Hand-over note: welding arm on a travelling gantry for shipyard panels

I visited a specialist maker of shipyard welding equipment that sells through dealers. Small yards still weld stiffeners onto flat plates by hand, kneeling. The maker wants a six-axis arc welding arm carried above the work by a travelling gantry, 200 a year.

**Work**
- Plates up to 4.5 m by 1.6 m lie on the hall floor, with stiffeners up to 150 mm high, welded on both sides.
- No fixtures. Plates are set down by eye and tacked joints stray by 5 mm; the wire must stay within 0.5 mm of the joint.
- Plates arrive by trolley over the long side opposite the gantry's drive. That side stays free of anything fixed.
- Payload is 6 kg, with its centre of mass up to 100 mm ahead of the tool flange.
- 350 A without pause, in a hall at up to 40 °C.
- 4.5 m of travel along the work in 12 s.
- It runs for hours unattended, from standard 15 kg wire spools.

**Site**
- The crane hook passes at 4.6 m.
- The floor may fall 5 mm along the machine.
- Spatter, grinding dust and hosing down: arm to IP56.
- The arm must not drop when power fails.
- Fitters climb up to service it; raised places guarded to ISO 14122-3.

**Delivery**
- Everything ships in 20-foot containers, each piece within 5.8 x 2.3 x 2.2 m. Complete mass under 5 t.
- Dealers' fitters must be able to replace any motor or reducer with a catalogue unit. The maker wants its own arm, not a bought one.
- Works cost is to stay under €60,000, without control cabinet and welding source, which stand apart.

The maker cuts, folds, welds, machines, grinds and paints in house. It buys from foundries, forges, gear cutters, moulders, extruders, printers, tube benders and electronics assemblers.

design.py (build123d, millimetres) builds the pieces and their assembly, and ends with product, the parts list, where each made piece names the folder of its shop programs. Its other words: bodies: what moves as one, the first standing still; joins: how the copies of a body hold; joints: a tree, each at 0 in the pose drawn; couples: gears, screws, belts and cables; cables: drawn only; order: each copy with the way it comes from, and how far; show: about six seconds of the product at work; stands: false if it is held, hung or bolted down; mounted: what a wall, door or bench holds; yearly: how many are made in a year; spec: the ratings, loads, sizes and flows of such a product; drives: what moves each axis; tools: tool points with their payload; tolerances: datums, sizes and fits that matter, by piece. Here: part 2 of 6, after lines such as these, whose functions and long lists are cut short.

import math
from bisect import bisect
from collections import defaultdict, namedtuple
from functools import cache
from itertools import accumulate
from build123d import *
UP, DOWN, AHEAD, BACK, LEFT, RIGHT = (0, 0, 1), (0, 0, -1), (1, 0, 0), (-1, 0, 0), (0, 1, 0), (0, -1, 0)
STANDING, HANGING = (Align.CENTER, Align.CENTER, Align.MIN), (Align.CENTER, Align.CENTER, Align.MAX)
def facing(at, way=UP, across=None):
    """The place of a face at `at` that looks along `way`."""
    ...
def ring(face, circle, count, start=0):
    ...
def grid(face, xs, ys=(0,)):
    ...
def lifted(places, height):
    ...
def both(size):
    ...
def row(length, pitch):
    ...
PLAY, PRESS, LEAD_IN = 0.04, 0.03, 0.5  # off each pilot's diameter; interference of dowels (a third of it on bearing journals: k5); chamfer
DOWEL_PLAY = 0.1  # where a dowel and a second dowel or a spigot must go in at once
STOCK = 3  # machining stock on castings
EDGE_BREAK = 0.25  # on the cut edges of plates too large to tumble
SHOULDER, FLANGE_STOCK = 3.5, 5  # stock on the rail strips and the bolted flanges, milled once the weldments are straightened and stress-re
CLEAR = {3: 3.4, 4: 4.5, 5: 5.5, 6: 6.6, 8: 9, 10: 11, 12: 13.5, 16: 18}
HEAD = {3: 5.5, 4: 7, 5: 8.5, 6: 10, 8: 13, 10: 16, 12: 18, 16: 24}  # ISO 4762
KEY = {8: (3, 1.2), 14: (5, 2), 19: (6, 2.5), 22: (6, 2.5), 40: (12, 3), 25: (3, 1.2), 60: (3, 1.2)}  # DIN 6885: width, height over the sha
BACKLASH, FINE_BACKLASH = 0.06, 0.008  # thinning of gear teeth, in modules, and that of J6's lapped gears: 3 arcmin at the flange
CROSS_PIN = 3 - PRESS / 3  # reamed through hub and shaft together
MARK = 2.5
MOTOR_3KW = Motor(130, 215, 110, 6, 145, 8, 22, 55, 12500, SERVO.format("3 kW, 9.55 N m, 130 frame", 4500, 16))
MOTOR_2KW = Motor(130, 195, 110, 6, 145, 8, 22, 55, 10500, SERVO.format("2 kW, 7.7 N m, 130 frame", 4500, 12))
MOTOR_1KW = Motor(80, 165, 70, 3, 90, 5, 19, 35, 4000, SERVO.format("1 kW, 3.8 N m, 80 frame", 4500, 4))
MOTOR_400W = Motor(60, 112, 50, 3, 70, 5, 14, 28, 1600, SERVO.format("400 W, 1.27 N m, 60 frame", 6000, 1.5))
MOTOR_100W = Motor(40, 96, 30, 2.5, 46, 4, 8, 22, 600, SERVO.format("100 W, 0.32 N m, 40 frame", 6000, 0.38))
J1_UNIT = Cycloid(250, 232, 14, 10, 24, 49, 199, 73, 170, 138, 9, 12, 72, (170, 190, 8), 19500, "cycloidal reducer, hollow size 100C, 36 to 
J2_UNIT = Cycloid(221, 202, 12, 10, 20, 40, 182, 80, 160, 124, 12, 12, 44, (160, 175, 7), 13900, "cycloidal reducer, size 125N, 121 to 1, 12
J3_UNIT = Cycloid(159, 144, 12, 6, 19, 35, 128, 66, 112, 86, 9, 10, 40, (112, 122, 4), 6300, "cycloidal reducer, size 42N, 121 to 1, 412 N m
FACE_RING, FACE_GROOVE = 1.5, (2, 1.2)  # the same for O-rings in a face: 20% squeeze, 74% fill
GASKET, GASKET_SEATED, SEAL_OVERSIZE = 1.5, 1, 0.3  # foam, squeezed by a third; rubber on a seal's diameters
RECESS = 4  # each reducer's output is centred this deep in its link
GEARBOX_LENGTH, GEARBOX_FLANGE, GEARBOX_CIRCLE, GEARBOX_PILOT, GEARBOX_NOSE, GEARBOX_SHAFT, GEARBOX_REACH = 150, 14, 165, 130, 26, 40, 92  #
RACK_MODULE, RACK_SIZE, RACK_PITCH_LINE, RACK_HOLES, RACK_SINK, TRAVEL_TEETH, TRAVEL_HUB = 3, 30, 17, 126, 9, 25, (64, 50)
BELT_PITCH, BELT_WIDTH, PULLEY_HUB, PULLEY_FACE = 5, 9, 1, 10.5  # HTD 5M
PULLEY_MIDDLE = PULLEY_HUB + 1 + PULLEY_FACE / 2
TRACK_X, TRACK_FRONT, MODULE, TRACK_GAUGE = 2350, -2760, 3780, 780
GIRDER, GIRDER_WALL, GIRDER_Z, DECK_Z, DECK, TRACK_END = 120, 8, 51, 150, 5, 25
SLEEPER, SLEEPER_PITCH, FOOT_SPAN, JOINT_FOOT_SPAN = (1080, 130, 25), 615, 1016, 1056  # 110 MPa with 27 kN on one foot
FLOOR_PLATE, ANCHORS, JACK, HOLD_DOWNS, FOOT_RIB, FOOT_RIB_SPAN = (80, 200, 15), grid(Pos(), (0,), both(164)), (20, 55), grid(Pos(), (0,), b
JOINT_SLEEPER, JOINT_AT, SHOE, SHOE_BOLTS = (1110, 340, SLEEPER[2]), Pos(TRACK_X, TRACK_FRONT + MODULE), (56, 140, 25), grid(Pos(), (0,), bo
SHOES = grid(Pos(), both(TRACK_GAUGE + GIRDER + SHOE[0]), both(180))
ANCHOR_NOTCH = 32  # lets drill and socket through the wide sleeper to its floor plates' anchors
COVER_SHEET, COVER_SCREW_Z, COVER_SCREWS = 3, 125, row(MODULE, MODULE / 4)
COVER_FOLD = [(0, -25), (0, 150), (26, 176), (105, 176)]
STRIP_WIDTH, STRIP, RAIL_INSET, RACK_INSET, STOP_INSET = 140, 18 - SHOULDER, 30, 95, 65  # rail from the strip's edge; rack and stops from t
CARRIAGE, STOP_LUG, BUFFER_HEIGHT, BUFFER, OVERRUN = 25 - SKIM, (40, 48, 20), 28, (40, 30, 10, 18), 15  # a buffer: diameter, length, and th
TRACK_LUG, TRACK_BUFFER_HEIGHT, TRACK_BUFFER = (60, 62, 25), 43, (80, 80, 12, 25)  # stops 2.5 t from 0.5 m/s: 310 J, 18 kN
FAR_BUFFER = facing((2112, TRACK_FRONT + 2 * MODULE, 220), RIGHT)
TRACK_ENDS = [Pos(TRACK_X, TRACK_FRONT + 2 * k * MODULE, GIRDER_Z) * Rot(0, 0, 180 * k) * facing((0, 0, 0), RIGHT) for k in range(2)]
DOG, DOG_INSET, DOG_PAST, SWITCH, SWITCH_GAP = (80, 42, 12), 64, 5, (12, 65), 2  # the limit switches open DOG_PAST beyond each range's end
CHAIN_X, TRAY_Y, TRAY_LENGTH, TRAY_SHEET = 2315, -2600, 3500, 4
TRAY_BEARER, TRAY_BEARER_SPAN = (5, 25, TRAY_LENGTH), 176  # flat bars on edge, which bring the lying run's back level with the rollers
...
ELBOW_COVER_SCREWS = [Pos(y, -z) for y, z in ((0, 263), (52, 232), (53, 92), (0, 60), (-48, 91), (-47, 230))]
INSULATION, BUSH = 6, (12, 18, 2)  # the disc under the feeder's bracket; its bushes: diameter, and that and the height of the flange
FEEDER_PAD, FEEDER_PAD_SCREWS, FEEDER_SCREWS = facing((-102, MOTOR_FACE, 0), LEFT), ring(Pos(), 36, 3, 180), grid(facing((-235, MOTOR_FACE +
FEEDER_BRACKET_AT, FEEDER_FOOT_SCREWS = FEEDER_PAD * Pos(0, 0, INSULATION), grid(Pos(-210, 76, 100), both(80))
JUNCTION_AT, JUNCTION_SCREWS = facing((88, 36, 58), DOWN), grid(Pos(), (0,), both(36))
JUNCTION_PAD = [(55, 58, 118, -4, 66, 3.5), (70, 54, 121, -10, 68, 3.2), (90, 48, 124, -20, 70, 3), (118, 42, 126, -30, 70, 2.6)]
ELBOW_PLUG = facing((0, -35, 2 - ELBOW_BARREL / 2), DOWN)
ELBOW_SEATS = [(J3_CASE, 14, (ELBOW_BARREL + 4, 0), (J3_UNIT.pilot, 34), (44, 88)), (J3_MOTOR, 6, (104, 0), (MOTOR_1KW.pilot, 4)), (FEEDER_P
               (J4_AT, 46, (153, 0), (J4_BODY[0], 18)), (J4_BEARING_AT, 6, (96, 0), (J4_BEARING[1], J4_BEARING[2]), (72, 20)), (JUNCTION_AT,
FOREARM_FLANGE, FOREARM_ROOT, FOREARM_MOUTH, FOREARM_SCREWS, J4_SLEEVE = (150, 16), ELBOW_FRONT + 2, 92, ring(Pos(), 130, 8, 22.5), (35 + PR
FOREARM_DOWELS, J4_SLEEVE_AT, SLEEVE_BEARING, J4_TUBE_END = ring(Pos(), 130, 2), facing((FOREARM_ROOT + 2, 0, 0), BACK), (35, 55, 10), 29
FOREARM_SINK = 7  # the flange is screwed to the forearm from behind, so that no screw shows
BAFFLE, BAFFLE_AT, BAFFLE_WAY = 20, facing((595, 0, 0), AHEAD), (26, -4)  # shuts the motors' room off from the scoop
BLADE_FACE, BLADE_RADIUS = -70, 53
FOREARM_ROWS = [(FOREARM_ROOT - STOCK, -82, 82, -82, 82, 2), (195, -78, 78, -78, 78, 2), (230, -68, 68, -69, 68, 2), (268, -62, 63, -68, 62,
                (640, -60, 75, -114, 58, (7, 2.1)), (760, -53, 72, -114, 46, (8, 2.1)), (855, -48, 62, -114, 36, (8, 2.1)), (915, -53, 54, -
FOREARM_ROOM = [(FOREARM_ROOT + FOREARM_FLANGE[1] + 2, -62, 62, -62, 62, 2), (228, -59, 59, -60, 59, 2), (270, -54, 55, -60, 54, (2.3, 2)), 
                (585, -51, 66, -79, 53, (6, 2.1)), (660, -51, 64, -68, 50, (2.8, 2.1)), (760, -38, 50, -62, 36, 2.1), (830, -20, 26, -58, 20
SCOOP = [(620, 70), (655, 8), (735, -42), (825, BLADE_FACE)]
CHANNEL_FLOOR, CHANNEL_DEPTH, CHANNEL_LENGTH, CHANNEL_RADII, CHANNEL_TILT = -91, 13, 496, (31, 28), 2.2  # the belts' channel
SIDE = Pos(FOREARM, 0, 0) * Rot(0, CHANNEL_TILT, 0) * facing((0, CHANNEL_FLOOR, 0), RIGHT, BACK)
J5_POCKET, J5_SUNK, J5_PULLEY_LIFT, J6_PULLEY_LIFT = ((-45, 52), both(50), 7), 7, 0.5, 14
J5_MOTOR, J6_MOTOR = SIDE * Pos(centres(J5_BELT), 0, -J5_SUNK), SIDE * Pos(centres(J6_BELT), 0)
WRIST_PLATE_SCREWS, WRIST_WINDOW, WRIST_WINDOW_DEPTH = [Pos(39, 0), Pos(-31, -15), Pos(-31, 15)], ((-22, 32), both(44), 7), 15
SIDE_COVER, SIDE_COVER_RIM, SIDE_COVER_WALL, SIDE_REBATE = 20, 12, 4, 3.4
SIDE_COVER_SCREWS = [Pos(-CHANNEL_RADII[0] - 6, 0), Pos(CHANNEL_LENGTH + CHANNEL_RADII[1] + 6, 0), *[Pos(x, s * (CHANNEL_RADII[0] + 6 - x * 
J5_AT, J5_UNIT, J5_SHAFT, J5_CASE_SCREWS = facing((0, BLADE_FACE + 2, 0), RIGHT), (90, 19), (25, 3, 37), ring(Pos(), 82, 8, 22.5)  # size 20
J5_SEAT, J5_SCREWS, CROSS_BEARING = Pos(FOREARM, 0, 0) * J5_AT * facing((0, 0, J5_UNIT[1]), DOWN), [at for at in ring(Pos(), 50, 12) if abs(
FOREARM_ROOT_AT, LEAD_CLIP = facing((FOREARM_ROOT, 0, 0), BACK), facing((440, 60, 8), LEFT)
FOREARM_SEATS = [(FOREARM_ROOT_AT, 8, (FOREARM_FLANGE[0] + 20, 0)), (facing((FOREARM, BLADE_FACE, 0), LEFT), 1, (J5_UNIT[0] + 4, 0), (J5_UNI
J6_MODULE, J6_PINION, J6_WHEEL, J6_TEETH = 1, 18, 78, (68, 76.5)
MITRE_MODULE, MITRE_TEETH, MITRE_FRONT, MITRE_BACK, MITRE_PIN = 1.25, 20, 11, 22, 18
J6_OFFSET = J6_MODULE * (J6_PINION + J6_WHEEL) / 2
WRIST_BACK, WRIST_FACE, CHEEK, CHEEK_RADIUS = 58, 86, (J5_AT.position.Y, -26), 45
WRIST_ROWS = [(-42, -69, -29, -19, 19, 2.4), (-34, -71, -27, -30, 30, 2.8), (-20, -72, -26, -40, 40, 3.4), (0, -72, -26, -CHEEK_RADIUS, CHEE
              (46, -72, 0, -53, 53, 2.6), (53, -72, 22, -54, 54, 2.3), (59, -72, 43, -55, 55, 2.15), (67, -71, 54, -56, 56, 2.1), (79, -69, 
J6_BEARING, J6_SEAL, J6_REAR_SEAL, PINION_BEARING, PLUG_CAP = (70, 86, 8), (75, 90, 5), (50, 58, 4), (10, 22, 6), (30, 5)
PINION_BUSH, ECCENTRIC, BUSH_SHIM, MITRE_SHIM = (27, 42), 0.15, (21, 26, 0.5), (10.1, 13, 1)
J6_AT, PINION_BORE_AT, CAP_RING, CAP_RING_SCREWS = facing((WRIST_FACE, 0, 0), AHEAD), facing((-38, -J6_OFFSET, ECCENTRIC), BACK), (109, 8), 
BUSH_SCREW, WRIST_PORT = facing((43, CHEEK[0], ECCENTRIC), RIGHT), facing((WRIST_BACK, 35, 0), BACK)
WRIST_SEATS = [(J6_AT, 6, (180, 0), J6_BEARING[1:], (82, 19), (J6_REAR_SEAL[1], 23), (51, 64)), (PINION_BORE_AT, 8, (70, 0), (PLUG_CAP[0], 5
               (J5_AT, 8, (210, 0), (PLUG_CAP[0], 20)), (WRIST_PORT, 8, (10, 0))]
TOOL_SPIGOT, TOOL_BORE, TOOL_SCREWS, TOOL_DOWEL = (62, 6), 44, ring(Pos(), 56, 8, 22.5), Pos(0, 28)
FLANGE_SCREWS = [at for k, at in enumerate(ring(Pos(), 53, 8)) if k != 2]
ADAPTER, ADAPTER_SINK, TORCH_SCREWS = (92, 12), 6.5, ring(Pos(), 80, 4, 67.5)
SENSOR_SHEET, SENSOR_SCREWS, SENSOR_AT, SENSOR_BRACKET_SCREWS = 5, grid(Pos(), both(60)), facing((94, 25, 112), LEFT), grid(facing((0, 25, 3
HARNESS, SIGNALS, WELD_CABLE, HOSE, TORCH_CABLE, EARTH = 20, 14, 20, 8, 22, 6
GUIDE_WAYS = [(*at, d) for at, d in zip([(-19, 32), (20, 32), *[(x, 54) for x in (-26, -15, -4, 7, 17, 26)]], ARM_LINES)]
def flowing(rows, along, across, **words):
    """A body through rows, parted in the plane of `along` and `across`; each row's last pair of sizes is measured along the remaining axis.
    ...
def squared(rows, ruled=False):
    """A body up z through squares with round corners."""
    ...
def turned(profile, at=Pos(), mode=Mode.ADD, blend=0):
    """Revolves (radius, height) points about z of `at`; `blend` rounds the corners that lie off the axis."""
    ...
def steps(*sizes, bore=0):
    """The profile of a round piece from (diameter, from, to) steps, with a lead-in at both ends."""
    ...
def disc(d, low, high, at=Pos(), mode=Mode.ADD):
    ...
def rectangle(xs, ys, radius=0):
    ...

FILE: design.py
def block(xs, ys, zs, at=Pos(), radius=0, taper=0, mode=Mode.ADD):
    """A rectangle with round corners, raised from the first height to the second."""
    extrude(at * Pos(0, 0, zs[0]) * rectangle(xs, ys, radius), zs[1] - zs[0], taper=taper, mode=mode)


def break_edges(piece, ends=0):
    """Round the lowest and the highest face, and round the two ends of a folded sheet, whose area is `ends`."""
    levels = piece.faces().filter_by(Plane.XY).group_by(Axis.Z)
    cut = [*levels[0], *levels[-1], *piece.faces().filter_by(lambda face: abs(face.area - ends) < 0.01)]
    chamfer({edge for face in cut for edge in face.outer_wire().edges()}, EDGE_BREAK)


def holes(places, d, depth):
    with Locations(*places):
        Cylinder(d / 2, depth, align=HANGING, mode=Mode.SUBTRACT)


def sunk_holes(places, screw, depth, sink):
    holes(places, CLEAR[screw], depth)
    holes(places, HEAD[screw] + 1 if screw > 3 else 6, sink)


def pointed_holes(places, d, depth):
    for at in places:
        turned([(0, 2), (d / 2, 2), (d / 2, -depth), (0, -depth - 0.3 * d)], at, Mode.SUBTRACT)


def zero_marks(*places):
    pointed_holes(places, MARK, 2)


def within(frame, places):
    """Places as the piece that stands at `frame` sees them."""
    return [frame.inverse() * place for place in places]


def machine(seats):
    for at, above, (d, floor), *bores in seats:
        profile = [(0, above), (d / 2, above), (d / 2, -floor)]
        for d, depth in bores:
            profile += [(d / 2 + LEAD_IN, -floor), (d / 2, -floor - LEAD_IN), (d / 2, -depth)]
            floor = depth
        turned([*profile, (0, -floor)], at, Mode.SUBTRACT)


def face_grooves(rings):
    (inner, outer), depth = both(FACE_GROOVE[0]), FACE_GROOVE[1]
    for at, bore in rings:
        r = (bore + FACE_RING) / 2
        turned([(r + inner, -depth), (r + outer, -depth), (r + outer, 0), (r + inner, 0)], at, Mode.SUBTRACT)


def boss(at, d, depth, height=STOCK):
    """A drafted round boss under a machined face, with its stock, slightly crowned."""
    turned([(0, -depth), (d / 2 + depth / 20, -depth), (d / 2, height), (0, height + d / 80)], at)


def plate(width, length, thickness, radius=0):
    block(both(width), both(length), (0, thickness), radius=radius)


def cut_plate(corners, thickness, radius=0):
    with BuildSketch() as blank:
        with BuildLine():
            Polyline(*corners, close=True)
        make_face()
        if radius:
            fillet(blank.vertices(), radius)
    extrude(blank.sketch, thickness, dir=UP)


def folded(line, thickness, width):
    """Sheet bent along a middle line in XY, with an inner radius of 1.5 thicknesses, from z = 0 to `width`."""
    with BuildSketch() as edge:
        with BuildLine():
            FilletPolyline(*line, radius=2 * thickness)
        trace(line_width=thickness)
    extrude(edge.sketch, width, dir=UP)


def box_tube(width, height, wall, length):
    with BuildSketch() as end:
        RectangleRounded(width, height, 2 * wall)
        RectangleRounded(width - 2 * wall, height - 2 * wall, wall, mode=Mode.SUBTRACT)
    extrude(end.sketch, length)


def link_outline(near, far, length, at=Pos()):
    """Two circles of radius `near` and `far`, `length` apart, and their tangents."""
    sin = (near - far) / length
    cos = math.sqrt(1 - sin * sin)
    a, b = (near * sin, near * cos), (length + far * sin, far * cos)
    with BuildSketch(Plane(at)) as shape:
        with BuildLine():
            ThreePointArc(a, (-near, 0), (a[0], -a[1]))
            Line((a[0], -a[1]), (b[0], -b[1]))
            ThreePointArc((b[0], -b[1]), (length + far, 0), b)
            Line(b, a)
        make_face()
    return shape.sketch


def polar(radius, angle):
    return radius * math.cos(angle), radius * math.sin(angle)


def flank(module, teeth, radius, backlash):
    """Half the angle that a 20 degree involute tooth spans at a radius."""
    base, involute = module * teeth / 2 * math.cos(math.radians(20)), lambda a: math.tan(a) - a
    return (math.pi / 2 - backlash / module) / teeth + involute(math.radians(20)) - involute(math.acos(min(base / radius, 1)))


def spur_teeth(module, teeth, low, high, backlash=BACKLASH):
    root, tip = module * (teeth / 2 - 1.25), module * (teeth / 2 + 1)
    start = max(root, module * teeth / 2 * math.cos(math.radians(20)))
    side = [(r, flank(module, teeth, r, backlash * module)) for r in (start, module * teeth / 2, tip)]
    pitch = 2 * math.pi / teeth
    with BuildLine(mode=Mode.PRIVATE) as tooth:
        for way in (-1, 1):
            ThreePointArc(*[polar(r, way * half) for r, half in side])
        Line(polar(tip, -side[2][1]), polar(tip, side[2][1]))
        gap = [polar(start, side[0][1]), polar(root, side[0][1]), polar(root, pitch - side[0][1]), polar(start, pitch - side[0][1])]
        Polyline(*(gap if start > root else gap[1:3]))
    extrude(Face(Wire([at * edge for at in ring(Pos(0, 0, low), 0, teeth) for edge in tooth.edges()])), high - low, dir=UP)


def keyed_shaft(d, low, high):
    """A shaft end with its key."""
    turned(steps((d - PLAY / 2, low, high)))
    block((0, d / 2 + KEY[d][1]), both(KEY[d][0] - PLAY / 4), (low + 12, high - 2))


def keyed_bore(d, low, high, screw_at, hub):
    """A bore with a keyway, and an M6 set screw's thread over the key."""
    disc(d, low, high, mode=Mode.SUBTRACT)
    block((0, d / 2 + KEY[d][1] + 0.3), both(KEY[d][0]), (low, high), mode=Mode.SUBTRACT)
    holes([facing((hub / 2, 0, screw_at), AHEAD)], 6, hub / 2)


def cross_hole(z):
    disc(CROSS_PIN, -25, 25, facing((0, 0, z), AHEAD), Mode.SUBTRACT)


# ======== The arm's castings: the skin as cast, the room that the cores leave, then seats and holes
@cache
def base_skin():
    with BuildPart() as skin:
        add([squared(FOOT_ROWS[:-1]), squared(FOOT_ROWS[-2:])])
        add(squared([(-STOCK, FOOT + 1.2, FOOT_ROWS[0][2] + 0.6), FOOT_ROWS[0]]))
        with BuildPart() as box:  # connector box, waisted to clear the rear bolts
            with BuildSketch(Plane.XY.offset(-STOCK)):
                with BuildLine():
                    side = FilletPolyline((BOX_REAR - 6, BOX_WIDTH / 2), (-228, BOX_WIDTH / 2), (-178, 118), (-100, 118), radius=45)
                    Polyline(side @ 1, (-100, 0), (BOX_REAR - 6, 0), side @ 0)
                make_face()
                mirror(about=Plane.XZ)
            extrude(amount=BOX_HEIGHT + STOCK, dir=UP)
            draft(box.faces().filter_by(Plane.XY, reverse=True), Plane.XY.offset(-STOCK), 1.2)
            fillet(box.edges().group_by(Axis.Z)[-1].filter_by_position(Axis.X, BOX_REAR + 1, -110), 6)
        block((-217, -182), both(38), (BOX_HEIGHT - 10, 217), radius=6, taper=1.5)  # J1 stop lug
        block((-200, -170), both(30), (BOX_HEIGHT - 10, DRUM_HEIGHT - 3), taper=1.5)
    return skin.part


@cache
def base_well():
    with BuildPart() as well:
        turned([(0, BASE_DECK[1] + STOCK), (90, BASE_DECK[1] + STOCK), (110, BASE_DECK[1] - 15), (168, BASE_DECK[1] - 15), (170.5, DRUM_HEIGHT + 10), (0, DRUM_HEIGHT + 10)], blend=6)
    return well.part


@cache
def base_room():
    with BuildPart() as room:
        add(squared(FOOT_ROOM, ruled=True))
        disc(SLEEVE - 2 * STOCK, 0, BASE_DECK[1] + STOCK)
        for width, height, drop, z in ((*PANEL_OPENING, 0, 20), (*PANEL_OPENING, 0, -64), (206, 74, 24, -114), (206, 74, 24, -190)):  # from the connector box to the drum
            with BuildSketch(Plane(PANEL_AT * Pos(0, drop, z))):
                RectangleRounded(width, height, 14)
        loft(ruled=True)
        with BuildPart() as vault:  # runs on under the box's roof, up to the drum
            block((-270, -110), both(200), (70, BOX_HEIGHT - 20), radius=14)
            fillet(vault.edges().group_by(Axis.Z)[-1], 8)
            disc(368, 60, BOX_HEIGHT, mode=Mode.SUBTRACT)
    return room.part


def make_base():
    with BuildPart() as base:
        add(base_skin())
        add([base_well(), base_room()], mode=Mode.SUBTRACT)
        split(bisect_by=Plane.XY)
        split(bisect_by=Plane.YZ.offset(BOX_REAR))
        machine(BASE_SEATS)
        holes(BASE_BOLTS, CLEAR[16], FOOT_HEIGHT)
        holes(BASE_DOWELS, 12, 20)
        holes(ring(J1_UNDER, J1_UNIT.out_circle, J1_UNIT.out_count), CLEAR[J1_UNIT.out_screw], 25)
        holes([J1_UNDER * at for at in SLEEVE_SCREWS], 5, 14)
        holes([PANEL_AT * at for at in PANEL_SCREWS] + [BASE_EARTH], 5, 14)
        holes(on_face(RATING_PLATE_AT, RATING_PLATE_SCREWS), 3, 8)
        face_grooves(BASE_RINGS)
        zero_marks(Pos(-192, 0, 217))
    return base.part


def stop_lugs(centre, angles, radii, ys, horn):
    """Lugs that stand out from a barrel about y, drafted both ways from the parting; the horn, from a radius out to a y, reaches past the reducer to meet the pin at its foot."""
    for angle in angles:
        for span, y, way in ((radii, ys[0], RIGHT), (radii, ys[1], LEFT), ((horn[0], radii[1]), horn[1], RIGHT)):
            block(span, both(28), (0, abs(y)), Pos(*centre) * Rot(0, -angle, 0) * facing((0, 0, 0), way), radius=5, taper=1.5)


@cache
def turret_form(wall=0):
    return flowing(TURRET_ROWS, UP, AHEAD, wall=wall, end=(TURRET_ROWS[-1][0] - SHOULDER_UP, "z"), past=4)


def beyond(edge, shift=(0, 0)):
    """All that lies outside a curve of (y, z) points, and above it."""
    with BuildPart() as outside:
        with BuildSketch(Plane.YZ.shift_origin((0, *shift))):
            with BuildLine():
                curve = Spline(*edge)
                Polyline(curve @ 1, (edge[-1][0], 600), (edge[0][0], 600), curve @ 0)
            make_face()
        extrude(amount=320, both=True)
    return outside.part


@cache
def turret_skin():
    r, centre = SHOULDER_RING / 2, (SHOULDER_OUT, 0, SHOULDER_UP)
    with BuildPart() as skin:
        add(turret_form())
        add([beyond(CRESCENT), beyond(FLANK)], mode=Mode.SUBTRACT)
        block((-260, 60), (80, 200), (0, 100), Pos(-10, 0, 302) * Rot(0, -15, 0), mode=Mode.SUBTRACT)  # the shroud's edge falls away to the rear
        boss(J1_CASE, 254, 30, 2.5)
        block(both(108), both(60), (-26, STOCK), SPOOL_PAD, radius=14, taper=3)
        block(both(34), both(26), (-14, STOCK), J1_STOP_AT, radius=5, taper=2)
        stop_lugs(centre, J2_STOPS, (r - 12, J2_STOP_RADIUS + 9), (-53, 4), (r + 5, SHOULDER_FACE + 4))
    return skin.part


@cache
def turret_well():
    """The open well in which the J1 motor stands and the harness rises; it runs on inside the shroud, round the J2 motor."""
    with BuildPart() as well:
        block((-230, 320), (MOTOR_FACE + STOCK, 152), (TURRET_FLOOR + STOCK, 600))
        fillet(well.edges().filter_by(Axis.X), 8)
        add(turret_form(TURRET_WALL), mode=Mode.INTERSECT)
        with BuildPart() as shaft:
            block((-230, 40), both(190), (TURRET_FLOOR + STOCK, 406))
            fillet(shaft.edges(), 5)
    return well.part


@cache
def turret_cup():
    """The grease room behind the J2 reducer."""
    with BuildPart() as cup:
        turned([(0, -40), (J2_UNIT.pilot / 2 - STOCK - 1.5, -40), (J2_UNIT.pilot / 2 - STOCK, 12), (0, 12)], J2_CASE, blend=4)
    return cup.part


@cache
def turret_room():
    with BuildPart() as room:
        add(turret_form(TURRET_WALL))
        block((-240, 320), (MOTOR_FACE - 24, 200), (TURRET_FLOOR - 10, 600), mode=Mode.SUBTRACT)  # floor and wall of the shroud
        block((-240, 320), both(400), (330, 600), mode=Mode.SUBTRACT)
        add(beyond(FLANK, (8, -11)), mode=Mode.SUBTRACT)
        disc(SHOULDER_RING + 30, -120, 20, J2_MOTOR, Mode.SUBTRACT)  # seat of the J2 reducer
        turned([(0, 150), (130, 150), (130, 200), (102, 212), (100, TURRET_FLOOR - 4), (0, TURRET_FLOOR - 4)], mode=Mode.SUBTRACT)  # gear housing
        disc(90, -100, 0, J1_MOTOR, Mode.SUBTRACT)  # pinion housing
        block((-240, 51), both(212), (TURRET_FLOOR - 22, 420), radius=14, mode=Mode.SUBTRACT)  # floor and walls of the well
        block(both(104), both(56), (-30, 0), SPOOL_PAD, radius=12, mode=Mode.SUBTRACT)
        block(both(34), both(60), (-28, 0), J1_STOP_AT, mode=Mode.SUBTRACT)
        block((90, 170), both(26), (TURRET_ROWS[0][0] + 2, TURRET_FLOOR - 6), mode=Mode.SUBTRACT)  # a rib that backs the stop pin and feeds its boss
    return room.part


def make_turret():
    with BuildPart() as turret:
        add(turret_skin())
        for hollow in (turret_well(), turret_cup(), turret_room()):
            add(hollow, mode=Mode.SUBTRACT)
        machine(TURRET_SEATS)
        holes(ring(J1_CASE, J1_UNIT.circle, J1_UNIT.count) + ring(J2_CASE, J2_UNIT.circle, J2_UNIT.count), 10, 21)
        holes(ring(J1_MOTOR, MOTOR_2KW.circle, 4, 45) + ring(J2_MOTOR, MOTOR_3KW.circle, 4, 45) + [SPOOL_PAD * at for at in SPOOL_PAD_SCREWS], 8, 17)
        holes([J2_CASE * at for at in DUST_SCREWS], 4, 12)
        holes([J1_STOP_AT], STOP_PIN[2], 23)
        zero_marks(facing((TURRET_ROWS[0][1], 0, 224), BACK))
        holes(TURRET_PLUGS, 10, 30)
        holes([WELL_CLAMP * at for at in WELL_CLAMP_SCREWS], 5, 12)
    return turret.part


@cache
def upper_arm_skin():
    with BuildPart() as skin:
        add(flowing(ARM_ROWS, UP, LEFT))
        for h in HUBS:
            front, back, crown = h.face + STOCK, h.back - STOCK, h.d / 80
            with BuildSketch(Plane.XY.offset(h.z)) as half:
                Polygon((0, back - crown), (h.d / 2, back), (h.d / 2, front), (0, front + crown), align=None)
                fillet(half.vertices().group_by(Axis.X)[-1].sort_by(Axis.Y)[0], 16)
            revolve(axis=Axis((0, 0, h.z), LEFT))
        for at in ARM_CLAMPS:
            boss(at, 48, 24)
        boss(STOP_PINS[0], 38, 55)
        boss(STOP_PINS[1], 32, 30)
    return skin.part


@cache
def upper_arm_room():
    with BuildPart() as room:
        add(flowing(ARM_ROWS, UP, LEFT, wall=ARM_WALL))
        for h in HUBS:  # each hub is a cup, which the room between them runs into
            at = facing((0, h.back, h.z), RIGHT)
            disc(h.d - 6, -130, 30, at, Mode.SUBTRACT)
        disc(28, -31, 0, STOP_PINS[1], Mode.SUBTRACT)
        for h in HUBS:
            at, depth = facing((0, h.back, h.z), RIGHT), h.face - RECESS - h.wall - h.back - STOCK
            r, wide = h.mouth / 2 - STOCK, h.d / 2 - 12
            turned([(0, -depth), (wide, -depth), (wide, -16), (r, -16), (r, 30), (0, 30)], at, blend=4)
        for h, at in zip(HUBS, HUB_PLUGS):  # a dish on each side of the grease outlet
            for side in (at, at * facing((0, 0, 2 * HUB_DISH[1] - h.wall), DOWN)):
                turned([(0, 0), (HUB_DISH[0] / 2, 0), (HUB_DISH[0] / 2 + 1, 20), (0, 20)], side, blend=3)
        for z in ARM_CORE_HOLES:
            disc(ARM_CORE_HOLE, -180, -110, facing((0, 0, z), LEFT))
        block(both(90), (-168, -136), (60, 125), radius=10)
        block(both(64), (-160, -138), (UPPER_ARM - 95, UPPER_ARM - 40), radius=8)
    return room.part


def hub_cap_screws(hub):
    return ring(Pos(), hub.mouth + HUB_CAP_RIM / 2, 4, 45)


def make_upper_arm():
    with BuildPart() as arm:
        add(upper_arm_skin())
        add(upper_arm_room(), mode=Mode.SUBTRACT)
        machine(ARM_SEATS)
        for h in HUBS:
            holes(ring(facing((0, h.face - RECESS, h.z), LEFT), h.unit.out_circle, h.unit.out_count), CLEAR[h.unit.out_screw], h.wall)
            holes([facing((0, h.back, h.z), RIGHT) * at for at in hub_cap_screws(h)], 4, 11)
        holes(STOP_PINS[:1], J2_STOP_PIN[2], 28)
        holes(STOP_PINS[1:], STOP_PIN[2], 23)
        zero_marks(*[facing((h.d / 2, h.face - 7, h.z), AHEAD) for h in HUBS])
        holes(HUB_PLUGS, 10, 14)
        face_grooves(HUB_RINGS + CAP_RINGS)
        holes([at * screw for at in ARM_CLAMPS for screw in CLAMP_SCREWS], 5, 28)
    return arm.part


@cache
def elbow_skin():
    r, back = ELBOW_BARREL / 2, J3_CASE.position.Y - STOCK
    with BuildPart() as skin:
        add(flowing(ELBOW_ROWS, AHEAD, UP))
        turned([(0, back), (r, back), (r + 2, 0), (r - 4, MOTOR_FACE - 2), (0, MOTOR_FACE - 2)], facing((0, 0, 0), LEFT))
        boss(J3_MOTOR, 100, 6)
        turned([(0, -22), (30, -22), (31, 0), (30, MOTOR_FACE + STOCK), (0, MOTOR_FACE + STOCK)], FEEDER_PAD * Pos(0, 0, -MOTOR_FACE))
        for height in (-20, MOTOR_FACE - 4):  # the web of the feeder's pad
            block((-40, 0), both(52), (0, height), FEEDER_PAD * Pos(0, 0, -MOTOR_FACE) * Rot(0, 0, 180), taper=2)
        add(flowing(JUNCTION_PAD, UP, AHEAD))
        stop_lugs((0, 0, 0), J3_STOPS, (r - 12, 113), (-70, 3), (r + 3, ELBOW_FACE + 4))
    return skin.part


@cache
def elbow_room():
    with BuildPart() as room:
        add(flowing(ELBOW_ROWS, AHEAD, UP, wall=ELBOW_WALL))
        block((ELBOW_BULKHEAD[0] + 1, ELBOW_BULKHEAD[1]), both(200), (0, 300), mode=Mode.SUBTRACT)
        block((ELBOW_FRONT - 22, ELBOW_FRONT + 10), both(200), (0, 300), mode=Mode.SUBTRACT)
        disc(172, -15, 50, J4_AT, Mode.SUBTRACT)  # the reducer's wall
        turned([(0, -84), (64, -84), (76, 0), (0, 0)], J3_CASE, Mode.SUBTRACT)  # the wall of J3's grease room, which falls away under the sliding J4 motor
        disc(90, -2, STOCK, J4_BEARING_AT, Mode.SUBTRACT)
        for y in J4_PADS:  # pads under the motor plate
            block((-41, -7), (y - 8, y + 8), (-2, STOCK), J4_MOTOR, radius=4, mode=Mode.SUBTRACT)
        for at in ELBOW_COVER_SCREWS:
            disc(12, -36, 10, ELBOW_COVER_AT * at, Mode.SUBTRACT)
        disc(66, -20, 6, J4_BEARING_AT)
        block(*J4_WINDOW, (-20, 6), J4_MOTOR, radius=8)
        turned(steps((J4_BODY[0] - 2 * STOCK, -20, STOCK), (147, STOCK, 70)), J4_AT)
    return room.part


def make_elbow_housing():
    with BuildPart() as elbow:
        add(elbow_skin())
        add(elbow_room(), mode=Mode.SUBTRACT)
        add(elbow_cup(), mode=Mode.SUBTRACT)
        block((ELBOW_REAR - 10, ELBOW_REAR), both(200), (45, 300), mode=Mode.SUBTRACT)
        machine(ELBOW_SEATS)
        for pad in J4_PAD_FACES:
            extrude(J4_MOTOR * rectangle(*pad), ELBOW_BULKHEAD[0] - ELBOW_REAR, mode=Mode.SUBTRACT)
        holes(ring(J3_CASE, J3_UNIT.circle, J3_UNIT.count), J3_UNIT.screw, 18)
        holes(ring(J3_MOTOR, MOTOR_1KW.circle, 4, 45) + [J4_AT * at for at in J4_CASE_SCREWS], 5, 12)
        holes([J4_MOTOR * at for at in J4_PLATE_SCREWS] + [ELBOW_COVER_AT * at for at in ELBOW_COVER_SCREWS], 4, 11)
        holes([JUNCTION_AT * at for at in JUNCTION_SCREWS], 4, 22)
        holes([FEEDER_PAD * at for at in FEEDER_PAD_SCREWS], 8, 22)
        holes([ELBOW_PLUG], 10, 30)
        holes(ELBOW_LEAD_HOLES, *LEAD_PLUG[:2])
        zero_marks(facing((ELBOW_BARREL / 2, -66, 0), AHEAD), Pos(ELBOW_FRONT - 7, 0, ELBOW_ROWS[-1][2]))
        face_grooves([J3_MOTOR_RING])
    return elbow.part


@cache
def elbow_cup():
    """The grease room behind the J3 reducer."""
    with BuildPart() as cup:
        turned([(0, -66), (J3_UNIT.pilot / 2 - STOCK - 2, -66), (J3_UNIT.pilot / 2 - STOCK, 12), (0, 12)], J3_CASE, blend=5)
    return cup.part


def channel(grow=0, height=0):
    return link_outline(CHANNEL_RADII[0] + grow, CHANNEL_RADII[1] + grow, CHANNEL_LENGTH, Pos(0, 0, height))


@cache
def forearm_skin():
    rim = CHANNEL_DEPTH + STOCK
    with BuildPart() as skin:
        add(flowing(FOREARM_ROWS, AHEAD, UP, end=(BLADE_RADIUS, "z")))
        block((-80, 700), both(240), (rim, 60), SIDE, mode=Mode.SUBTRACT)
        loft([SIDE * channel(-STOCK, STOCK), SIDE * channel(1 - STOCK, rim + 1)], mode=Mode.SUBTRACT)
    return skin.part


@cache
def forearm_room():
    with BuildPart() as room:
        add(flowing(FOREARM_ROOM, AHEAD, UP))
        disc(FOREARM_MOUTH, -20, 40, FOREARM_ROOT_AT)
        with BuildSketch():  # the scoop through which the torch cable leaves the tube
            with BuildLine():
                mouth = Spline(*SCOOP, tangents=((0, -1), (1, 0)))
                Polyline(mouth @ 1, (FOREARM + 80, BLADE_FACE), (FOREARM + 80, SCOOP[0][1]), mouth @ 0)
            make_face()
        extrude(amount=95, both=True)
    return room.part

def make_forearm():
    with BuildPart() as arm:
        add(forearm_skin())
        add(forearm_room(), mode=Mode.SUBTRACT)
        block((-80, 700), both(240), (CHANNEL_DEPTH, 60), SIDE, mode=Mode.SUBTRACT)
        extrude(SIDE * channel(), CHANNEL_DEPTH, dir=RIGHT, mode=Mode.SUBTRACT)
        extrude(J5_MOTOR * rectangle(*J5_POCKET), J5_SUNK, mode=Mode.SUBTRACT)
        for motor in (J5_MOTOR, J6_MOTOR):
            extrude(motor * rectangle(*WRIST_WINDOW), -WRIST_WINDOW_DEPTH, mode=Mode.SUBTRACT)
            holes([motor * at for at in WRIST_PLATE_SCREWS], 4, WRIST_WINDOW_DEPTH)
        holes([SIDE * at for at in lifted(SIDE_COVER_SCREWS, CHANNEL_DEPTH)] + [J5_SEAT * at for at in J5_CASE_SCREWS], 3, 9)
        machine(FOREARM_SEATS)
        holes([FOREARM_ROOT_AT * at for at in FOREARM_SCREWS], 6, FOREARM_FLANGE[1] - 2)
        pointed_holes([FOREARM_ROOT_AT * at for at in FOREARM_DOWELS], 6 + DOWEL_PLAY, 10)
        holes([LEAD_CLIP], 5, 12)
        zero_marks(Pos(FOREARM_ROOT + 5, 0, FOREARM_ROWS[0][2] - 1.5), Pos(FOREARM, BLADE_FACE - 10, BLADE_RADIUS - 2))
    return arm.part


@cache
def wrist_skin():
    tip, front = WRIST_ROWS[0][0] + 0.5, WRIST_ROWS[-1][0] - 0.5
    with BuildPart() as skin:
        add(flowing(WRIST_ROWS, AHEAD, LEFT))
        with BuildSketch(Plane.XZ):  # draft on both ends
            Polygon((tip, 0), (tip + 2, -80), (front - 2, -80), (front, 0), (front - 2, 80), (tip + 2, 80), align=None)
        extrude(amount=100, both=True, mode=Mode.INTERSECT)
    return skin.part


def make_wrist_housing():
    with BuildPart() as wrist:
        add(wrist_skin())
        machine(WRIST_SEATS)
        sunk_holes([facing((0, CHEEK[1] + STOCK, 0), LEFT) * at for at in J5_SCREWS], 4, CHEEK[1] + STOCK - CHEEK[0], 8 + STOCK)
        holes([J6_AT * at for at in CAP_RING_SCREWS], 3, 10)
        holes([BUSH_SCREW], 4, 14)
        holes([WRIST_PORT], 6, 10)  # grease port
        zero_marks(Pos(0, CHEEK[0] + 14, CHEEK_RADIUS))
    return wrist.part


@cache
def side_cover_skin():
    with BuildPart() as skin:
        loft([channel(SIDE_COVER_RIM, -STOCK), channel(SIDE_COVER_RIM - 1, SIDE_COVER)])
        fillet(skin.edges().group_by(Axis.Z)[-1], 12)
    return skin.part


@cache
def side_cover_room():
    with BuildPart() as room:
        loft([channel(0, -STOCK - 1), channel(-1, SIDE_COVER - SIDE_COVER_WALL)])
        fillet(room.edges().group_by(Axis.Z)[-1], 3)
    return room.part


def make_side_cover():
    with BuildPart() as cover:
        add(side_cover_skin())
        add(side_cover_room(), mode=Mode.SUBTRACT)
        split(bisect_by=Plane.XY)
        extrude(channel(SIDE_REBATE), GASKET_SEATED, dir=UP, mode=Mode.SUBTRACT)
        sunk_holes(lifted(SIDE_COVER_SCREWS, SIDE_COVER), 3, SIDE_COVER, SIDE_COVER / 2)
    return cover.part


# ======== The arm's other pieces
def make_connector_plate():
    with BuildPart() as panel:
        plate(*PANEL, radius=6)
        holes(lifted(PANEL_SCREWS, PANEL[2]), CLEAR[5], PANEL[2])
        for at in SOCKETS:  # cut-outs of size 24 B heavy-duty connectors
            block(both(35), both(108), (0, PANEL[2]), at, radius=3, mode=Mode.SUBTRACT)
            holes([at * screw for screw in lifted(SOCKET_SCREWS, PANEL[2])], 4, PANEL[2])
        holes(lifted(BULKHEADS, PANEL[2]), BULKHEAD_HOLE, PANEL[2])
        block(*map(both, HATCH_OPENING), (-PANEL[2] - GASKET_SEATED, 0), HATCH_AT, radius=3, mode=Mode.SUBTRACT)
        break_edges(panel)
    return panel.part


def make_battery_hatch():
    with BuildPart() as hatch:
        plate(*HATCH, radius=6)
        holes(lifted(HATCH_SCREWS, HATCH[2]), CLEAR[5], HATCH[2])
        holes(on_face(BOARD_AT, BOARD_SCREWS), 3, HATCH[2])
    return hatch.part


def frame_gasket(size, window, radius, screw_places):
    with BuildPart() as gasket:
        plate(*size[:2], GASKET, radius=6)
        block(*map(both, window), (0, GASKET), radius=radius, mode=Mode.SUBTRACT)
        holes(lifted(screw_places, GASKET), 10.4, GASKET)  # a washer in each hole limits the squeeze
    return gasket.part


def make_panel_gasket():
    return frame_gasket(PANEL, PANEL_OPENING, 14, PANEL_SCREWS)


def make_hatch_gasket():
    return frame_gasket(HATCH, HATCH_OPENING, 3, HATCH_SCREWS)


def make_side_gasket():
    with BuildPart() as gasket:
        extrude(channel(SIDE_REBATE - 0.2), GASKET, dir=UP)
        extrude(channel(0.2), GASKET, dir=UP, mode=Mode.SUBTRACT)
    return gasket.part


def make_battery_board():  # keeps the six encoders counting while the power is off
    with BuildPart() as board:
        plate(*BOARD)
        holes(lifted(BOARD_SCREWS, BOARD[2]), 3.2, BOARD[2])
        holes([CELL_HOLDER * at for at in CELL_PEGS], 2.6, BOARD[2])
    return board.part


def make_j1_sleeve():
    with BuildPart() as sleeve:
        turned(steps((SLEEVE - PLAY, -SLEEVE_LENGTH, 0), (SLEEVE_FLANGE[0], 0, SLEEVE_FLANGE[1]), bore=SLEEVE_BORE))
        turned([(0, 1), (SLEEVE_BORE / 2, 1), (SLEEVE_BORE / 2 + 4, SLEEVE_FLANGE[1]), (0, SLEEVE_FLANGE[1])], mode=Mode.SUBTRACT)  # flared for the lines
        holes(lifted(SLEEVE_SCREWS, SLEEVE_FLANGE[1]), CLEAR[5], SLEEVE_FLANGE[1])
    return sleeve.part


def make_j1_centre_gear():
    with BuildPart() as gear:
        spur_teeth(J1_MODULE, J1_WHEEL, 0, J1_WHEEL_WIDTH)
        machine([(Pos(0, 0, J1_WHEEL_WIDTH), 1, (110, 0), (106, 7), (J1_WHEEL_BORE, J1_WHEEL_WIDTH))])
        holes(lifted(WHEEL_SCREWS, J1_WHEEL_WIDTH), CLEAR[6], J1_WHEEL_WIDTH)
    return gear.part


def make_j1_pinion():
    with BuildPart() as gear:
        spur_teeth(J1_MODULE, J1_PINION, 0, J1_PINION_WIDTH)
        turned(steps((J1_PINION_HUB, J1_PINION_WIDTH - 1, J1_PINION_LENGTH)))
        keyed_bore(MOTOR_2KW.shaft, 0, J1_PINION_LENGTH, J1_PINION_LENGTH - 10, J1_PINION_HUB)
    return gear.part


def make_j2_dust_cover():
    with BuildPart() as cover:
        turned([(J2_UNIT.od / 2 + 0.5, 0), (SHOULDER_RING / 2 - 1, 0), (SHOULDER_RING / 2, 1), (SHOULDER_RING / 2, DUST_COVER - 8), (SHOULDER_RING / 2 - 8, DUST_COVER), (J2_UNIT.out / 2 + 1, DUST_COVER), (J2_UNIT.out / 2 + 1, DUST_COVER - 3), (J2_UNIT.od / 2 + 0.5, DUST_COVER - 3)])
        sunk_holes(lifted(DUST_SCREWS, DUST_COVER), 4, DUST_COVER, DUST_COVER - 8)
        zero_marks(facing((SHOULDER_RING / 2, 0, 20), AHEAD))
    return cover.part


def hub_cap(hub):
    with BuildPart() as cap:
        disc(hub.mouth + HUB_CAP_RIM, 0, HUB_CAP)
        holes(lifted(hub_cap_screws(hub), HUB_CAP), CLEAR[4], HUB_CAP)
    return cap.part


def make_shoulder_cap():
    return hub_cap(HUBS[0])


def make_elbow_cap():
    return hub_cap(HUBS[1])


def make_harness_guide():
    """Carries the harness, the welding cable and the hoses clear of the upper arm; each is pressed in from the side."""
    with BuildPart() as guide:
        plate(24, 44, 8, radius=8)
        with BuildSketch(Plane.XZ):
            Polygon((-12, 4), (12, 4), (34, 19), (34, 61), (-34, 61), (-34, 19), align=None)
            fillet(vertices().filter_by_position(Axis.Y, 10, 100), 3)
            for x, z, d in GUIDE_WAYS:
                with Locations(Pos(x, z) * Rot(0, 0, 90 if d <= HOSE else 180 * (x < 0))):
                    Circle(d / 2, mode=Mode.SUBTRACT)
                    Rectangle(20, 0.8 * d, align=(Align.MIN, Align.CENTER), mode=Mode.SUBTRACT)
        extrude(amount=8, both=True)
        holes(lifted(CLAMP_SCREWS, 8), CLEAR[5], 8)
    return guide.part


def key_outline(play):
    with BuildSketch() as slot:
        SlotOverall(J4_KEY[2] - play, J4_KEY[0] - play)
    return slot.sketch


def make_j4_input_tube():
    front = J4_BEARING_AT.position.X - J4_AT.position.X + J4_INPUT[1]
    with BuildPart() as tube:
        turned(steps((65, front - 4, -J4_BEARING[2]), (J4_BEARING[0] + PRESS / 3, -J4_BEARING[2], 1), (J4_BEARING[0] - PLAY, 2, J4_TUBE_END), bore=J4_BORE))
        machine([(Pos(0, 0, J4_TUBE_END), 1, (70, 0), SLEEVE_BEARING[1:], (53, J4_TUBE_END - 6 - front)), (facing((0, 0, front - 4), DOWN), 1, (70, 0), (J4_INPUT[0], 4))])
        holes(lifted(J4_IN_SCREWS, front + 6), CLEAR[4], 6)
        extrude(J4_KEY_AT * key_outline(0), J4_KEY[1], mode=Mode.SUBTRACT)
    return tube.part


def motor_plate(motor, corners, slots):
    with BuildPart() as base:
        cut_plate(corners, MOTOR_PLATE, 3)
        disc(motor.pilot + 0.2, 0, MOTOR_PLATE, mode=Mode.SUBTRACT)
        holes(ring(Pos(0, 0, MOTOR_PLATE), motor.circle, 4, 45), motor.screw, MOTOR_PLATE)
        with BuildSketch():  # slots, to tighten the belt
            with Locations(*slots):
                SlotCenterToCenter(3, CLEAR[4])
        extrude(amount=MOTOR_PLATE, mode=Mode.SUBTRACT)
    return base.part


def make_j4_motor_plate():
    return motor_plate(MOTOR_400W, [(-42, -58), (-6, -58), (-6, -32), (32, -32), (32, 32), (-6, 32), (-6, 47), (-42, 47)], J4_PLATE_SCREWS)


def make_wrist_motor_plate():
    return motor_plate(MOTOR_100W, [(-39, -23), (28, -23), (47, -7), (47, 7), (28, 23), (-39, 23)], WRIST_PLATE_SCREWS)


def make_elbow_cover():
    _, z0, z1, y0, y1, n = ELBOW_ROWS[0]
    dome = [(h, z0 + c, z1 - c, y0 + c, y1 - c, n) for h, c in ((0, 0), (12, 1), (20, 3), (25, 6), (ELBOW_COVER, 11))]
    room = [(h, z0 + c, z1 - c, y0 + c, y1 - c, n) for h, c in ((-1, 5), (12, 6), (19, 8), (23, 11), (ELBOW_COVER - 3, 15))]
    with BuildPart() as cover:
        add(flowing(dome, UP, RIGHT))
        with BuildPart(mode=Mode.SUBTRACT):
            add(flowing(room, UP, RIGHT))
            for at in ELBOW_COVER_SCREWS:  # inside, the bosses run up into the dome and wall the counterbores in
                disc(ELBOW_COVER_BOSS, -1, ELBOW_COVER, at, Mode.SUBTRACT)
        for at in ELBOW_COVER_SCREWS:
            disc(ELBOW_COVER_BOSS, 0, 21, at)
            disc(8, -GASKET_SEATED, 0, at)  # limits the gasket's squeeze
        sunk_holes(lifted(ELBOW_COVER_SCREWS, ELBOW_COVER), 4, ELBOW_COVER + GASKET_SEATED, ELBOW_COVER - 8)
        disc(46, ELBOW_COVER - 2, ELBOW_COVER + 4, Pos(0, -ELBOW_OFFSET))
        holes([ELBOW_GROMMET], 30, 10)
    return cover.part


def make_elbow_gasket():
    rim = make_elbow_cover().faces().filter_by(Plane.XY).group_by(Axis.Z)[1]
    with BuildPart() as gasket:
        extrude(rim, GASKET, dir=UP)
    return gasket.part


def make_forearm_flange():
    length = FOREARM_ROOT - J4_AT.position.X - J4_OUTPUT[1]
    with BuildPart() as flange:
        turned(steps((106, -0.8, 0.5), (FOREARM_FLANGE[0], 0.5, length), (FOREARM_MOUTH - 4, length, length + 4), bore=J4_SLEEVE[1]))
        disc(J4_SLEEVE[0] + PLAY, 0, length + 2, mode=Mode.SUBTRACT)
        disc(J4_OUTPUT[0], -1, 0, mode=Mode.SUBTRACT)
        disc(48, 0, 2, mode=Mode.SUBTRACT)
        sunk_holes(lifted(J4_OUT_SCREWS, length + 4), 5, length + 4, 7.5)
        sunk_holes(on_face(facing((0, 0, 0.5), DOWN), FOREARM_SCREWS), 6, length, FOREARM_SINK)
        holes(lifted(FOREARM_DOWELS, length), 6 - PRESS, 11)
    return flange.part


def make_j4_sleeve():  # keeps the cables off the spinning input shaft: bonded into the forearm flange, and borne in the input tube at its rear
    with BuildPart() as sleeve:
        disc(J4_SLEEVE[0], 0, J4_SLEEVE[2])
        disc(J4_SLEEVE[1], 0, J4_SLEEVE[2], mode=Mode.SUBTRACT)
    return sleeve.part


def make_forearm_baffle():
    room = BAFFLE_AT.inverse() * section(flowing(FOREARM_ROOM, AHEAD, UP), Plane(BAFFLE_AT))
    with BuildPart() as baffle:
        extrude(room, BAFFLE, dir=UP)
        holes([Pos(*BAFFLE_WAY, BAFFLE)], TORCH_CABLE, BAFFLE)
    return baffle.part


def make_cross_shaft():  # runs through the J5 reducer; z counts from where the mitre gears' axes meet
    d, pulley = CROSS_BEARING[0], J6_PULLEY_LIFT - CHANNEL_FLOOR - J6_OFFSET
    end = pulley + 2 * PULLEY_MIDDLE - PULLEY_HUB
    with BuildPart() as shaft:
        turned(steps((d - PLAY / 2, MITRE_FRONT, MITRE_BACK), (d + PRESS / 3, MITRE_BACK + 1, pulley - 1), (d - PLAY / 2, pulley, end)))
        for z in (MITRE_PIN, pulley + PULLEY_MIDDLE):
            cross_hole(z)
    return shaft.part


def make_j6_pinion_shaft():  # z counts from the J5 axis
    d, shoulder = PINION_BEARING[0], MITRE_BACK + PINION_BUSH[1]
    with BuildPart() as shaft:
        turned(steps((d - PLAY / 2, MITRE_FRONT, MITRE_BACK), (d + PRESS / 3, MITRE_BACK + 1, shoulder), (13, shoulder, J6_TEETH[0] + 1)))
        spur_teeth(J6_MODULE, J6_PINION, J6_TEETH[0] - 0.5, J6_TEETH[1] + 0.5, FINE_BACKLASH)
        cross_hole(MITRE_PIN)
    return shaft.part


def make_pinion_bush():
    """Carries the pinion's bearings off centre. It is turned until the spur teeth mesh closely, then locked; the shims at its front and on the cross shaft set the mitre gears."""
    (d, length), (_, seat, width) = PINION_BUSH, PINION_BEARING
    with BuildPart() as bush:
        disc(d - PLAY / 4, 0, length, Pos(0, ECCENTRIC))
        turned(steps((seat, -1, width), (seat - 2, width, length - width), (seat, length - width, length + 1)), mode=Mode.SUBTRACT)
    return bush.part


def make_j6_gear():  # z counts from the J5 axis
    seat = WRIST_FACE - J6_BEARING[2]
    with BuildPart() as gear:
        spur_teeth(J6_MODULE, J6_WHEEL, *J6_TEETH, FINE_BACKLASH)
        disc(TOOL_BORE, *J6_TEETH, mode=Mode.SUBTRACT)
        turned(steps((J6_REAR_SEAL[0], WRIST_BACK + 1, J6_TEETH[1]), (J6_SEAL[0], J6_TEETH[1], seat), (J6_BEARING[0] - PLAY / 2, seat, seat + 3), bore=TOOL_BORE))
        holes(lifted(FLANGE_SCREWS, seat + 3), 3, 10)
    return gear.part


def make_tool_flange():
    seat = WRIST_FACE - WRIST
    with BuildPart() as flange:
        turned(steps((J6_BEARING[0] - PLAY / 2, seat - 4.5, seat), (J6_SEAL[0], seat, -TOOL_SPIGOT[1]), (TOOL_SPIGOT[0] - PLAY / 2, -TOOL_SPIGOT[1], 0), bore=TOOL_BORE))
        holes(TOOL_SCREWS, 4, 11)  # threads 9 deep
        holes([TOOL_DOWEL], 4, 8)
        sunk_holes(FLANGE_SCREWS, 3, 20, 4)
    return flange.part


def make_j6_bearing_cap():
    (d, h), seal = CAP_RING, J6_SEAL[1] / 2
    with BuildPart() as cap:
        land = [(40, 0), (J6_BEARING[1] / 2 - 0.3, 0), (J6_BEARING[1] / 2 - 0.1, 0.2), (d / 2, 0.2)]  # bears on the outer ring alone; liquid gasket fills the gap to the housing
        turned([*land, (d / 2, h - 2), (d / 2 - 1, h), (seal + LEAD_IN, h), (seal, h - LEAD_IN), (seal, h - J6_SEAL[2] - 0.5), (40, h - J6_SEAL[2] - 0.5)])
        sunk_holes(lifted(CAP_RING_SCREWS, h), 3, h, 4)
        zero_marks(Pos(0, 50, h))
    return cap.part


def make_torch_adapter():
    """Insulates the torch from the arm: the flange's screws and dowel end 2.5 short of the torch, whose own screws end in the laminate."""
    d, h = ADAPTER
    with BuildPart() as adapter:
        turned(steps((d, -4, h), bore=TOOL_BORE))
        machine([(facing((0, 0, -4), DOWN), 1, (d + 2, 0), (TOOL_SPIGOT[0] + DOWEL_PLAY, 4))])
        sunk_holes(lifted(TOOL_SCREWS, h), 4, h, ADAPTER_SINK)
        holes(lifted([TOOL_DOWEL], h), 4 - PRESS, h)
        holes(lifted(TORCH_SCREWS, h), 5, h + 4)
        zero_marks(facing((0, d / 2, 0), LEFT))
    return adapter.part


def make_sensor_bracket():
    with BuildPart() as bracket:
        cut_plate([(42, -12), (42, 20), (-4, 30), (-4, 94), (-50, 94), (-50, -12)], SENSOR_SHEET, 4)
        holes(lifted(SENSOR_SCREWS + within(SENSOR_AT, SENSOR_BRACKET_SCREWS), SENSOR_SHEET), CLEAR[5], SENSOR_SHEET)
    return bracket.part


def make_spool_bracket():
    x, y, _ = within(SPOOL_PAD, [SPOOL_AT])[0].position
    with BuildPart() as bracket:
        cut_plate([(66, 32), (-66, 32), (-66, -36), (x - 52, y + 60), (x - 52, y - 52), (x + 46, y - 52), (x + 60, y + 20), (20, -50), (66, -34)], BRACKET, 10)
        holes(lifted(SPOOL_PAD_SCREWS + [Pos(x, y) * at for at in SPOOL_SCREWS], BRACKET), CLEAR[8], BRACKET)
        break_edges(bracket)
    return bracket.part


def make_feeder_bracket():
    with BuildPart() as bracket:
        cut_plate([(24, -30), (24, 30), (-30, 30), (-210, 14), (-210, -92), (-56, -92), (-36, -30)], BRACKET, 8)
        holes(lifted(FEEDER_PAD_SCREWS, BRACKET), BUSH[0], BRACKET)
        holes(within(FEEDER_BRACKET_AT, FEEDER_SCREWS), CLEAR[8], BRACKET)
    return bracket.part


def make_feeder_insulator():
    with BuildPart() as insulator:
        turned(steps((64, 0, INSULATION)))
        holes(lifted(FEEDER_PAD_SCREWS, INSULATION), BUSH[0], INSULATION)
    return insulator.part


# ======== Track
def foot_holes(top, span):
    holes(ring(top, span, 2), JACK[0], SLEEPER[2])
    holes([foot * at for foot in ring(top, span, 2) for at in HOLD_DOWNS], CLEAR[12], SLEEPER[2])


def make_sleeper():
    with BuildPart() as sleeper:
        plate(*SLEEPER, radius=6)
        foot_holes(Pos(0, 0, SLEEPER[2]), FOOT_SPAN)
        break_edges(sleeper)
    return sleeper.part


def make_foot_rib():
    length, height, thickness = FOOT_RIB
    with BuildPart() as rib:
        cut_plate([(0, 0), (length, 0), (length, 10), (16, height), (0, height)], thickness)
    return rib.part


def make_floor_plate():
    with BuildPart() as seat:
        plate(*FLOOR_PLATE, radius=6)
        holes(lifted(ANCHORS, FLOOR_PLATE[2]), CLEAR[12], FLOOR_PLATE[2])
        holes(lifted(HOLD_DOWNS, FLOOR_PLATE[2]), 12, FLOOR_PLATE[2])
    return seat.part


def make_joint_sleeper():
    top = Pos(0, 0, JOINT_SLEEPER[2])
    with BuildPart() as sleeper:
        plate(*JOINT_SLEEPER, radius=20)
        with BuildSketch():
            with Locations(*[end * at for end in ring(Pos(), JOINT_SLEEPER[0], 2) for at in ANCHORS]):
                SlotCenterToCenter(JOINT_SLEEPER[0] - JOINT_FOOT_SPAN, ANCHOR_NOTCH)
        extrude(amount=JOINT_SLEEPER[2], mode=Mode.SUBTRACT)
        foot_holes(top, JOINT_FOOT_SPAN)
        holes([top * shoe * at for shoe in SHOES for at in SHOE_BOLTS], 16, JOINT_SLEEPER[2])
        holes([top * shoe for shoe in SHOES], 12 - PRESS, JOINT_SLEEPER[2])
        break_edges(sleeper)
    return sleeper.part


def make_joint_shoe():
    with BuildPart() as shoe:
        plate(*SHOE)
        holes(lifted(SHOE_BOLTS, SHOE[2]), CLEAR[16], SHOE[2])
        holes([Pos(0, 0, SHOE[2])], 12 - PRESS, SHOE[2])
    return shoe.part


def make_track_girder():
    with BuildPart() as girder:
        box_tube(GIRDER, GIRDER, GIRDER_WALL, MODULE)
        holes([facing((-GIRDER / 2, COVER_SCREW_Z - GIRDER_Z - GIRDER / 2, z), BACK) for z in COVER_SCREWS], 6, GIRDER_WALL)
        holes([facing((0, GIRDER / 2, z), LEFT) for z in row(MODULE, X_AXIS.guide.pitch)], X_AXIS.guide.screw, GIRDER_WALL)  # the strip's threads run on through the wall
    return girder.part


def opening(at, size, depth):
    block(*map(both, size), (-depth, 0), at, radius=30, mode=Mode.SUBTRACT)


def make_supply_deck():
    at = Pos(TRACK_X, TRACK_FRONT + MODULE / 2, DECK_Z - DECK)
    with BuildPart() as deck:
        plate(TRACK_GAUGE - GIRDER, MODULE, DECK)
        opening(at.inverse() * INLET_PLATE_AT, INLET_OPENING, DECK)
        holes(within(at, on_face(INLET_PLATE_AT, INLET_PLATE_SCREWS)), 6, DECK)
        holes(within(at, on_face(SUPPLY_BOX, lifted(BOX_SCREWS, -DECK))), 8, DECK)  # room for the tips of the box's screws
        holes(within(at, [*on_face(TRAVEL_BATTERY, TRAVEL_BATTERY_SCREWS), TRACK_EARTH]), 5, DECK)
    return deck.part


def make_inlet_plate():
    with BuildPart() as lid:
        plate(*INLET_PLATE, radius=8)
        holes(lifted(INLET_PLATE_SCREWS, DECK), 7, DECK)
        holes(within(INLET_PLATE_AT, [SUPPLY_BOX]), CABLE_HOLE, DECK)
        holes(within(INLET_PLATE_AT, INLETS), BULKHEAD_HOLE, DECK)
        holes(within(INLET_PLATE_AT, on_face(SUPPLY_BOX, BOX_SCREWS)), 5, DECK)
        break_edges(lid)
    return lid.part


def make_track_deck():
    with BuildPart() as deck:
        plate(TRACK_GAUGE - GIRDER, MODULE, DECK)
        holes(within(Pos(TRACK_X, TRACK_FRONT + 1.5 * MODULE, DECK_Z - DECK), [DECK_HOLE]), DECK_OPENING, DECK)
    return deck.part


def make_track_end():
    half = (TRACK_GAUGE + GIRDER) / 2
    with BuildPart() as end:
        cut_plate([(-half, 0), (half, 0), (half, 250), (150, 250), (150, 110), (-150, 110), (-150, 250), (-half, 250)], TRACK_END, 10)
        holes(within(TRACK_ENDS[1], [FAR_BUFFER]), TRACK_BUFFER[2], TRACK_END)
        break_edges(end)
    return end.part


def rack_holes(length):
    return row(length, length / round(length / RACK_HOLES))


def strip_threads(length, axis, depth, at=Pos()):
    holes(grid(at, row(length, axis.guide.pitch), (RAIL_INSET - STRIP_WIDTH / 2,)), axis.guide.screw, depth)
    holes(grid(at, rack_holes(length), (RAIL_INSET + RACK_INSET - STRIP_WIDTH / 2,)), 8, depth)


def shoulders(axis):
    """The rib that is left between the two seats: the rail is set against one edge, the rack's back against the other."""
    rail = RAIL_INSET - STRIP_WIDTH / 2
    return rail + axis.guide.width / 2, rail + RACK_INSET + RACK_PITCH_LINE + RACK_MODULE - RACK_SIZE


def seat_strip(axis):
    with BuildPart() as strip:
        block((0, axis.strip), both(STRIP_WIDTH), (-STRIP, 0))
        block((0, axis.strip), shoulders(axis), (0, SHOULDER))
        strip_threads(axis.strip, axis, STRIP)
    return strip.part


def make_track_strip():
    return seat_strip(X_AXIS)


def make_beam_strip():
    return seat_strip(Y_AXIS)


def make_rail_cover():
    with BuildPart() as cover:
        folded(COVER_FOLD, COVER_SHEET, MODULE)
        holes([facing((-COVER_SHEET / 2, 0, z), BACK) for z in COVER_SCREWS], 7, COVER_SHEET)
        break_edges(cover, COVER_SHEET * MODULE)
    return cover.part


def make_tray_bearer():
    with BuildPart() as bearer:
        plate(*TRAY_BEARER)
    return bearer.part


def make_chain_tray():
    with BuildPart() as tray:
        folded(TRAY_FOLD, TRAY_SHEET, TRAY_LENGTH)
        holes(within(TRAY_AT, chain_screws(X_CHAIN, X_CHAIN_AT)[0]), 5, TRAY_SHEET)
        break_edges(tray, TRAY_SHEET * TRAY_LENGTH)
    return tray.part

def make_roller_bracket():
    """Its cheeks stand above the roller and guide the chain."""
    with BuildPart() as bracket:
        folded(ROLLER_FOLD, ROLLER_SHEET, ROLLER_BRACKET)
        disc(CLEAR[6], -ROLLER_SPAN, ROLLER_SPAN, facing((0, ROLLER_HEIGHT, ROLLER_BRACKET / 2), AHEAD), Mode.SUBTRACT)
    return bracket.part


def buffer_lug(size, height, buffer):
    with BuildPart() as lug:
        plate(*size)
        holes([Pos(0, height - size[1] / 2, size[2])], buffer[2], size[2])
    return lug.part


def make_stop_lug():
    return buffer_lug(STOP_LUG, BUFFER_HEIGHT, BUFFER)


def make_track_lug():
    return buffer_lug(TRACK_LUG, TRACK_BUFFER_HEIGHT, TRACK_BUFFER)


def make_limit_dog():
    with BuildPart() as dog:
        plate(*DOG)
    return dog.part


def block_places(axis):
    return grid(Pos(), both(axis.wheelbase), both(axis.gauge))


def block_screws(axis):
    return [at * screw for at in block_places(axis) for screw in grid(Pos(0, 0, CARRIAGE), both(axis.guide.holes), both(axis.guide.holes))]


def drive_place(axis):
    return Pos(axis.drive, RACK_INSET + RACK_PITCH_LINE + RACK_MODULE * TRAVEL_TEETH / 2 - axis.gauge / 2, CARRIAGE)


def switch_place(axis):
    return Pos(axis.switch, DOG_INSET - axis.gauge / 2, CARRIAGE)


def carriage_place(axis):
    return axis.frame * Pos(0, 0, axis.guide.total)


def carriage_holes(axis):
    holes(block_screws(axis), CLEAR[axis.guide.block_screw], CARRIAGE)
    holes([drive_place(axis)], GEARBOX_PILOT + 1, CARRIAGE)  # with play, to set the pinion's backlash
    holes(ring(drive_place(axis), GEARBOX_CIRCLE, 4), 10, CARRIAGE)
    holes([switch_place(axis)], SWITCH[0], CARRIAGE)
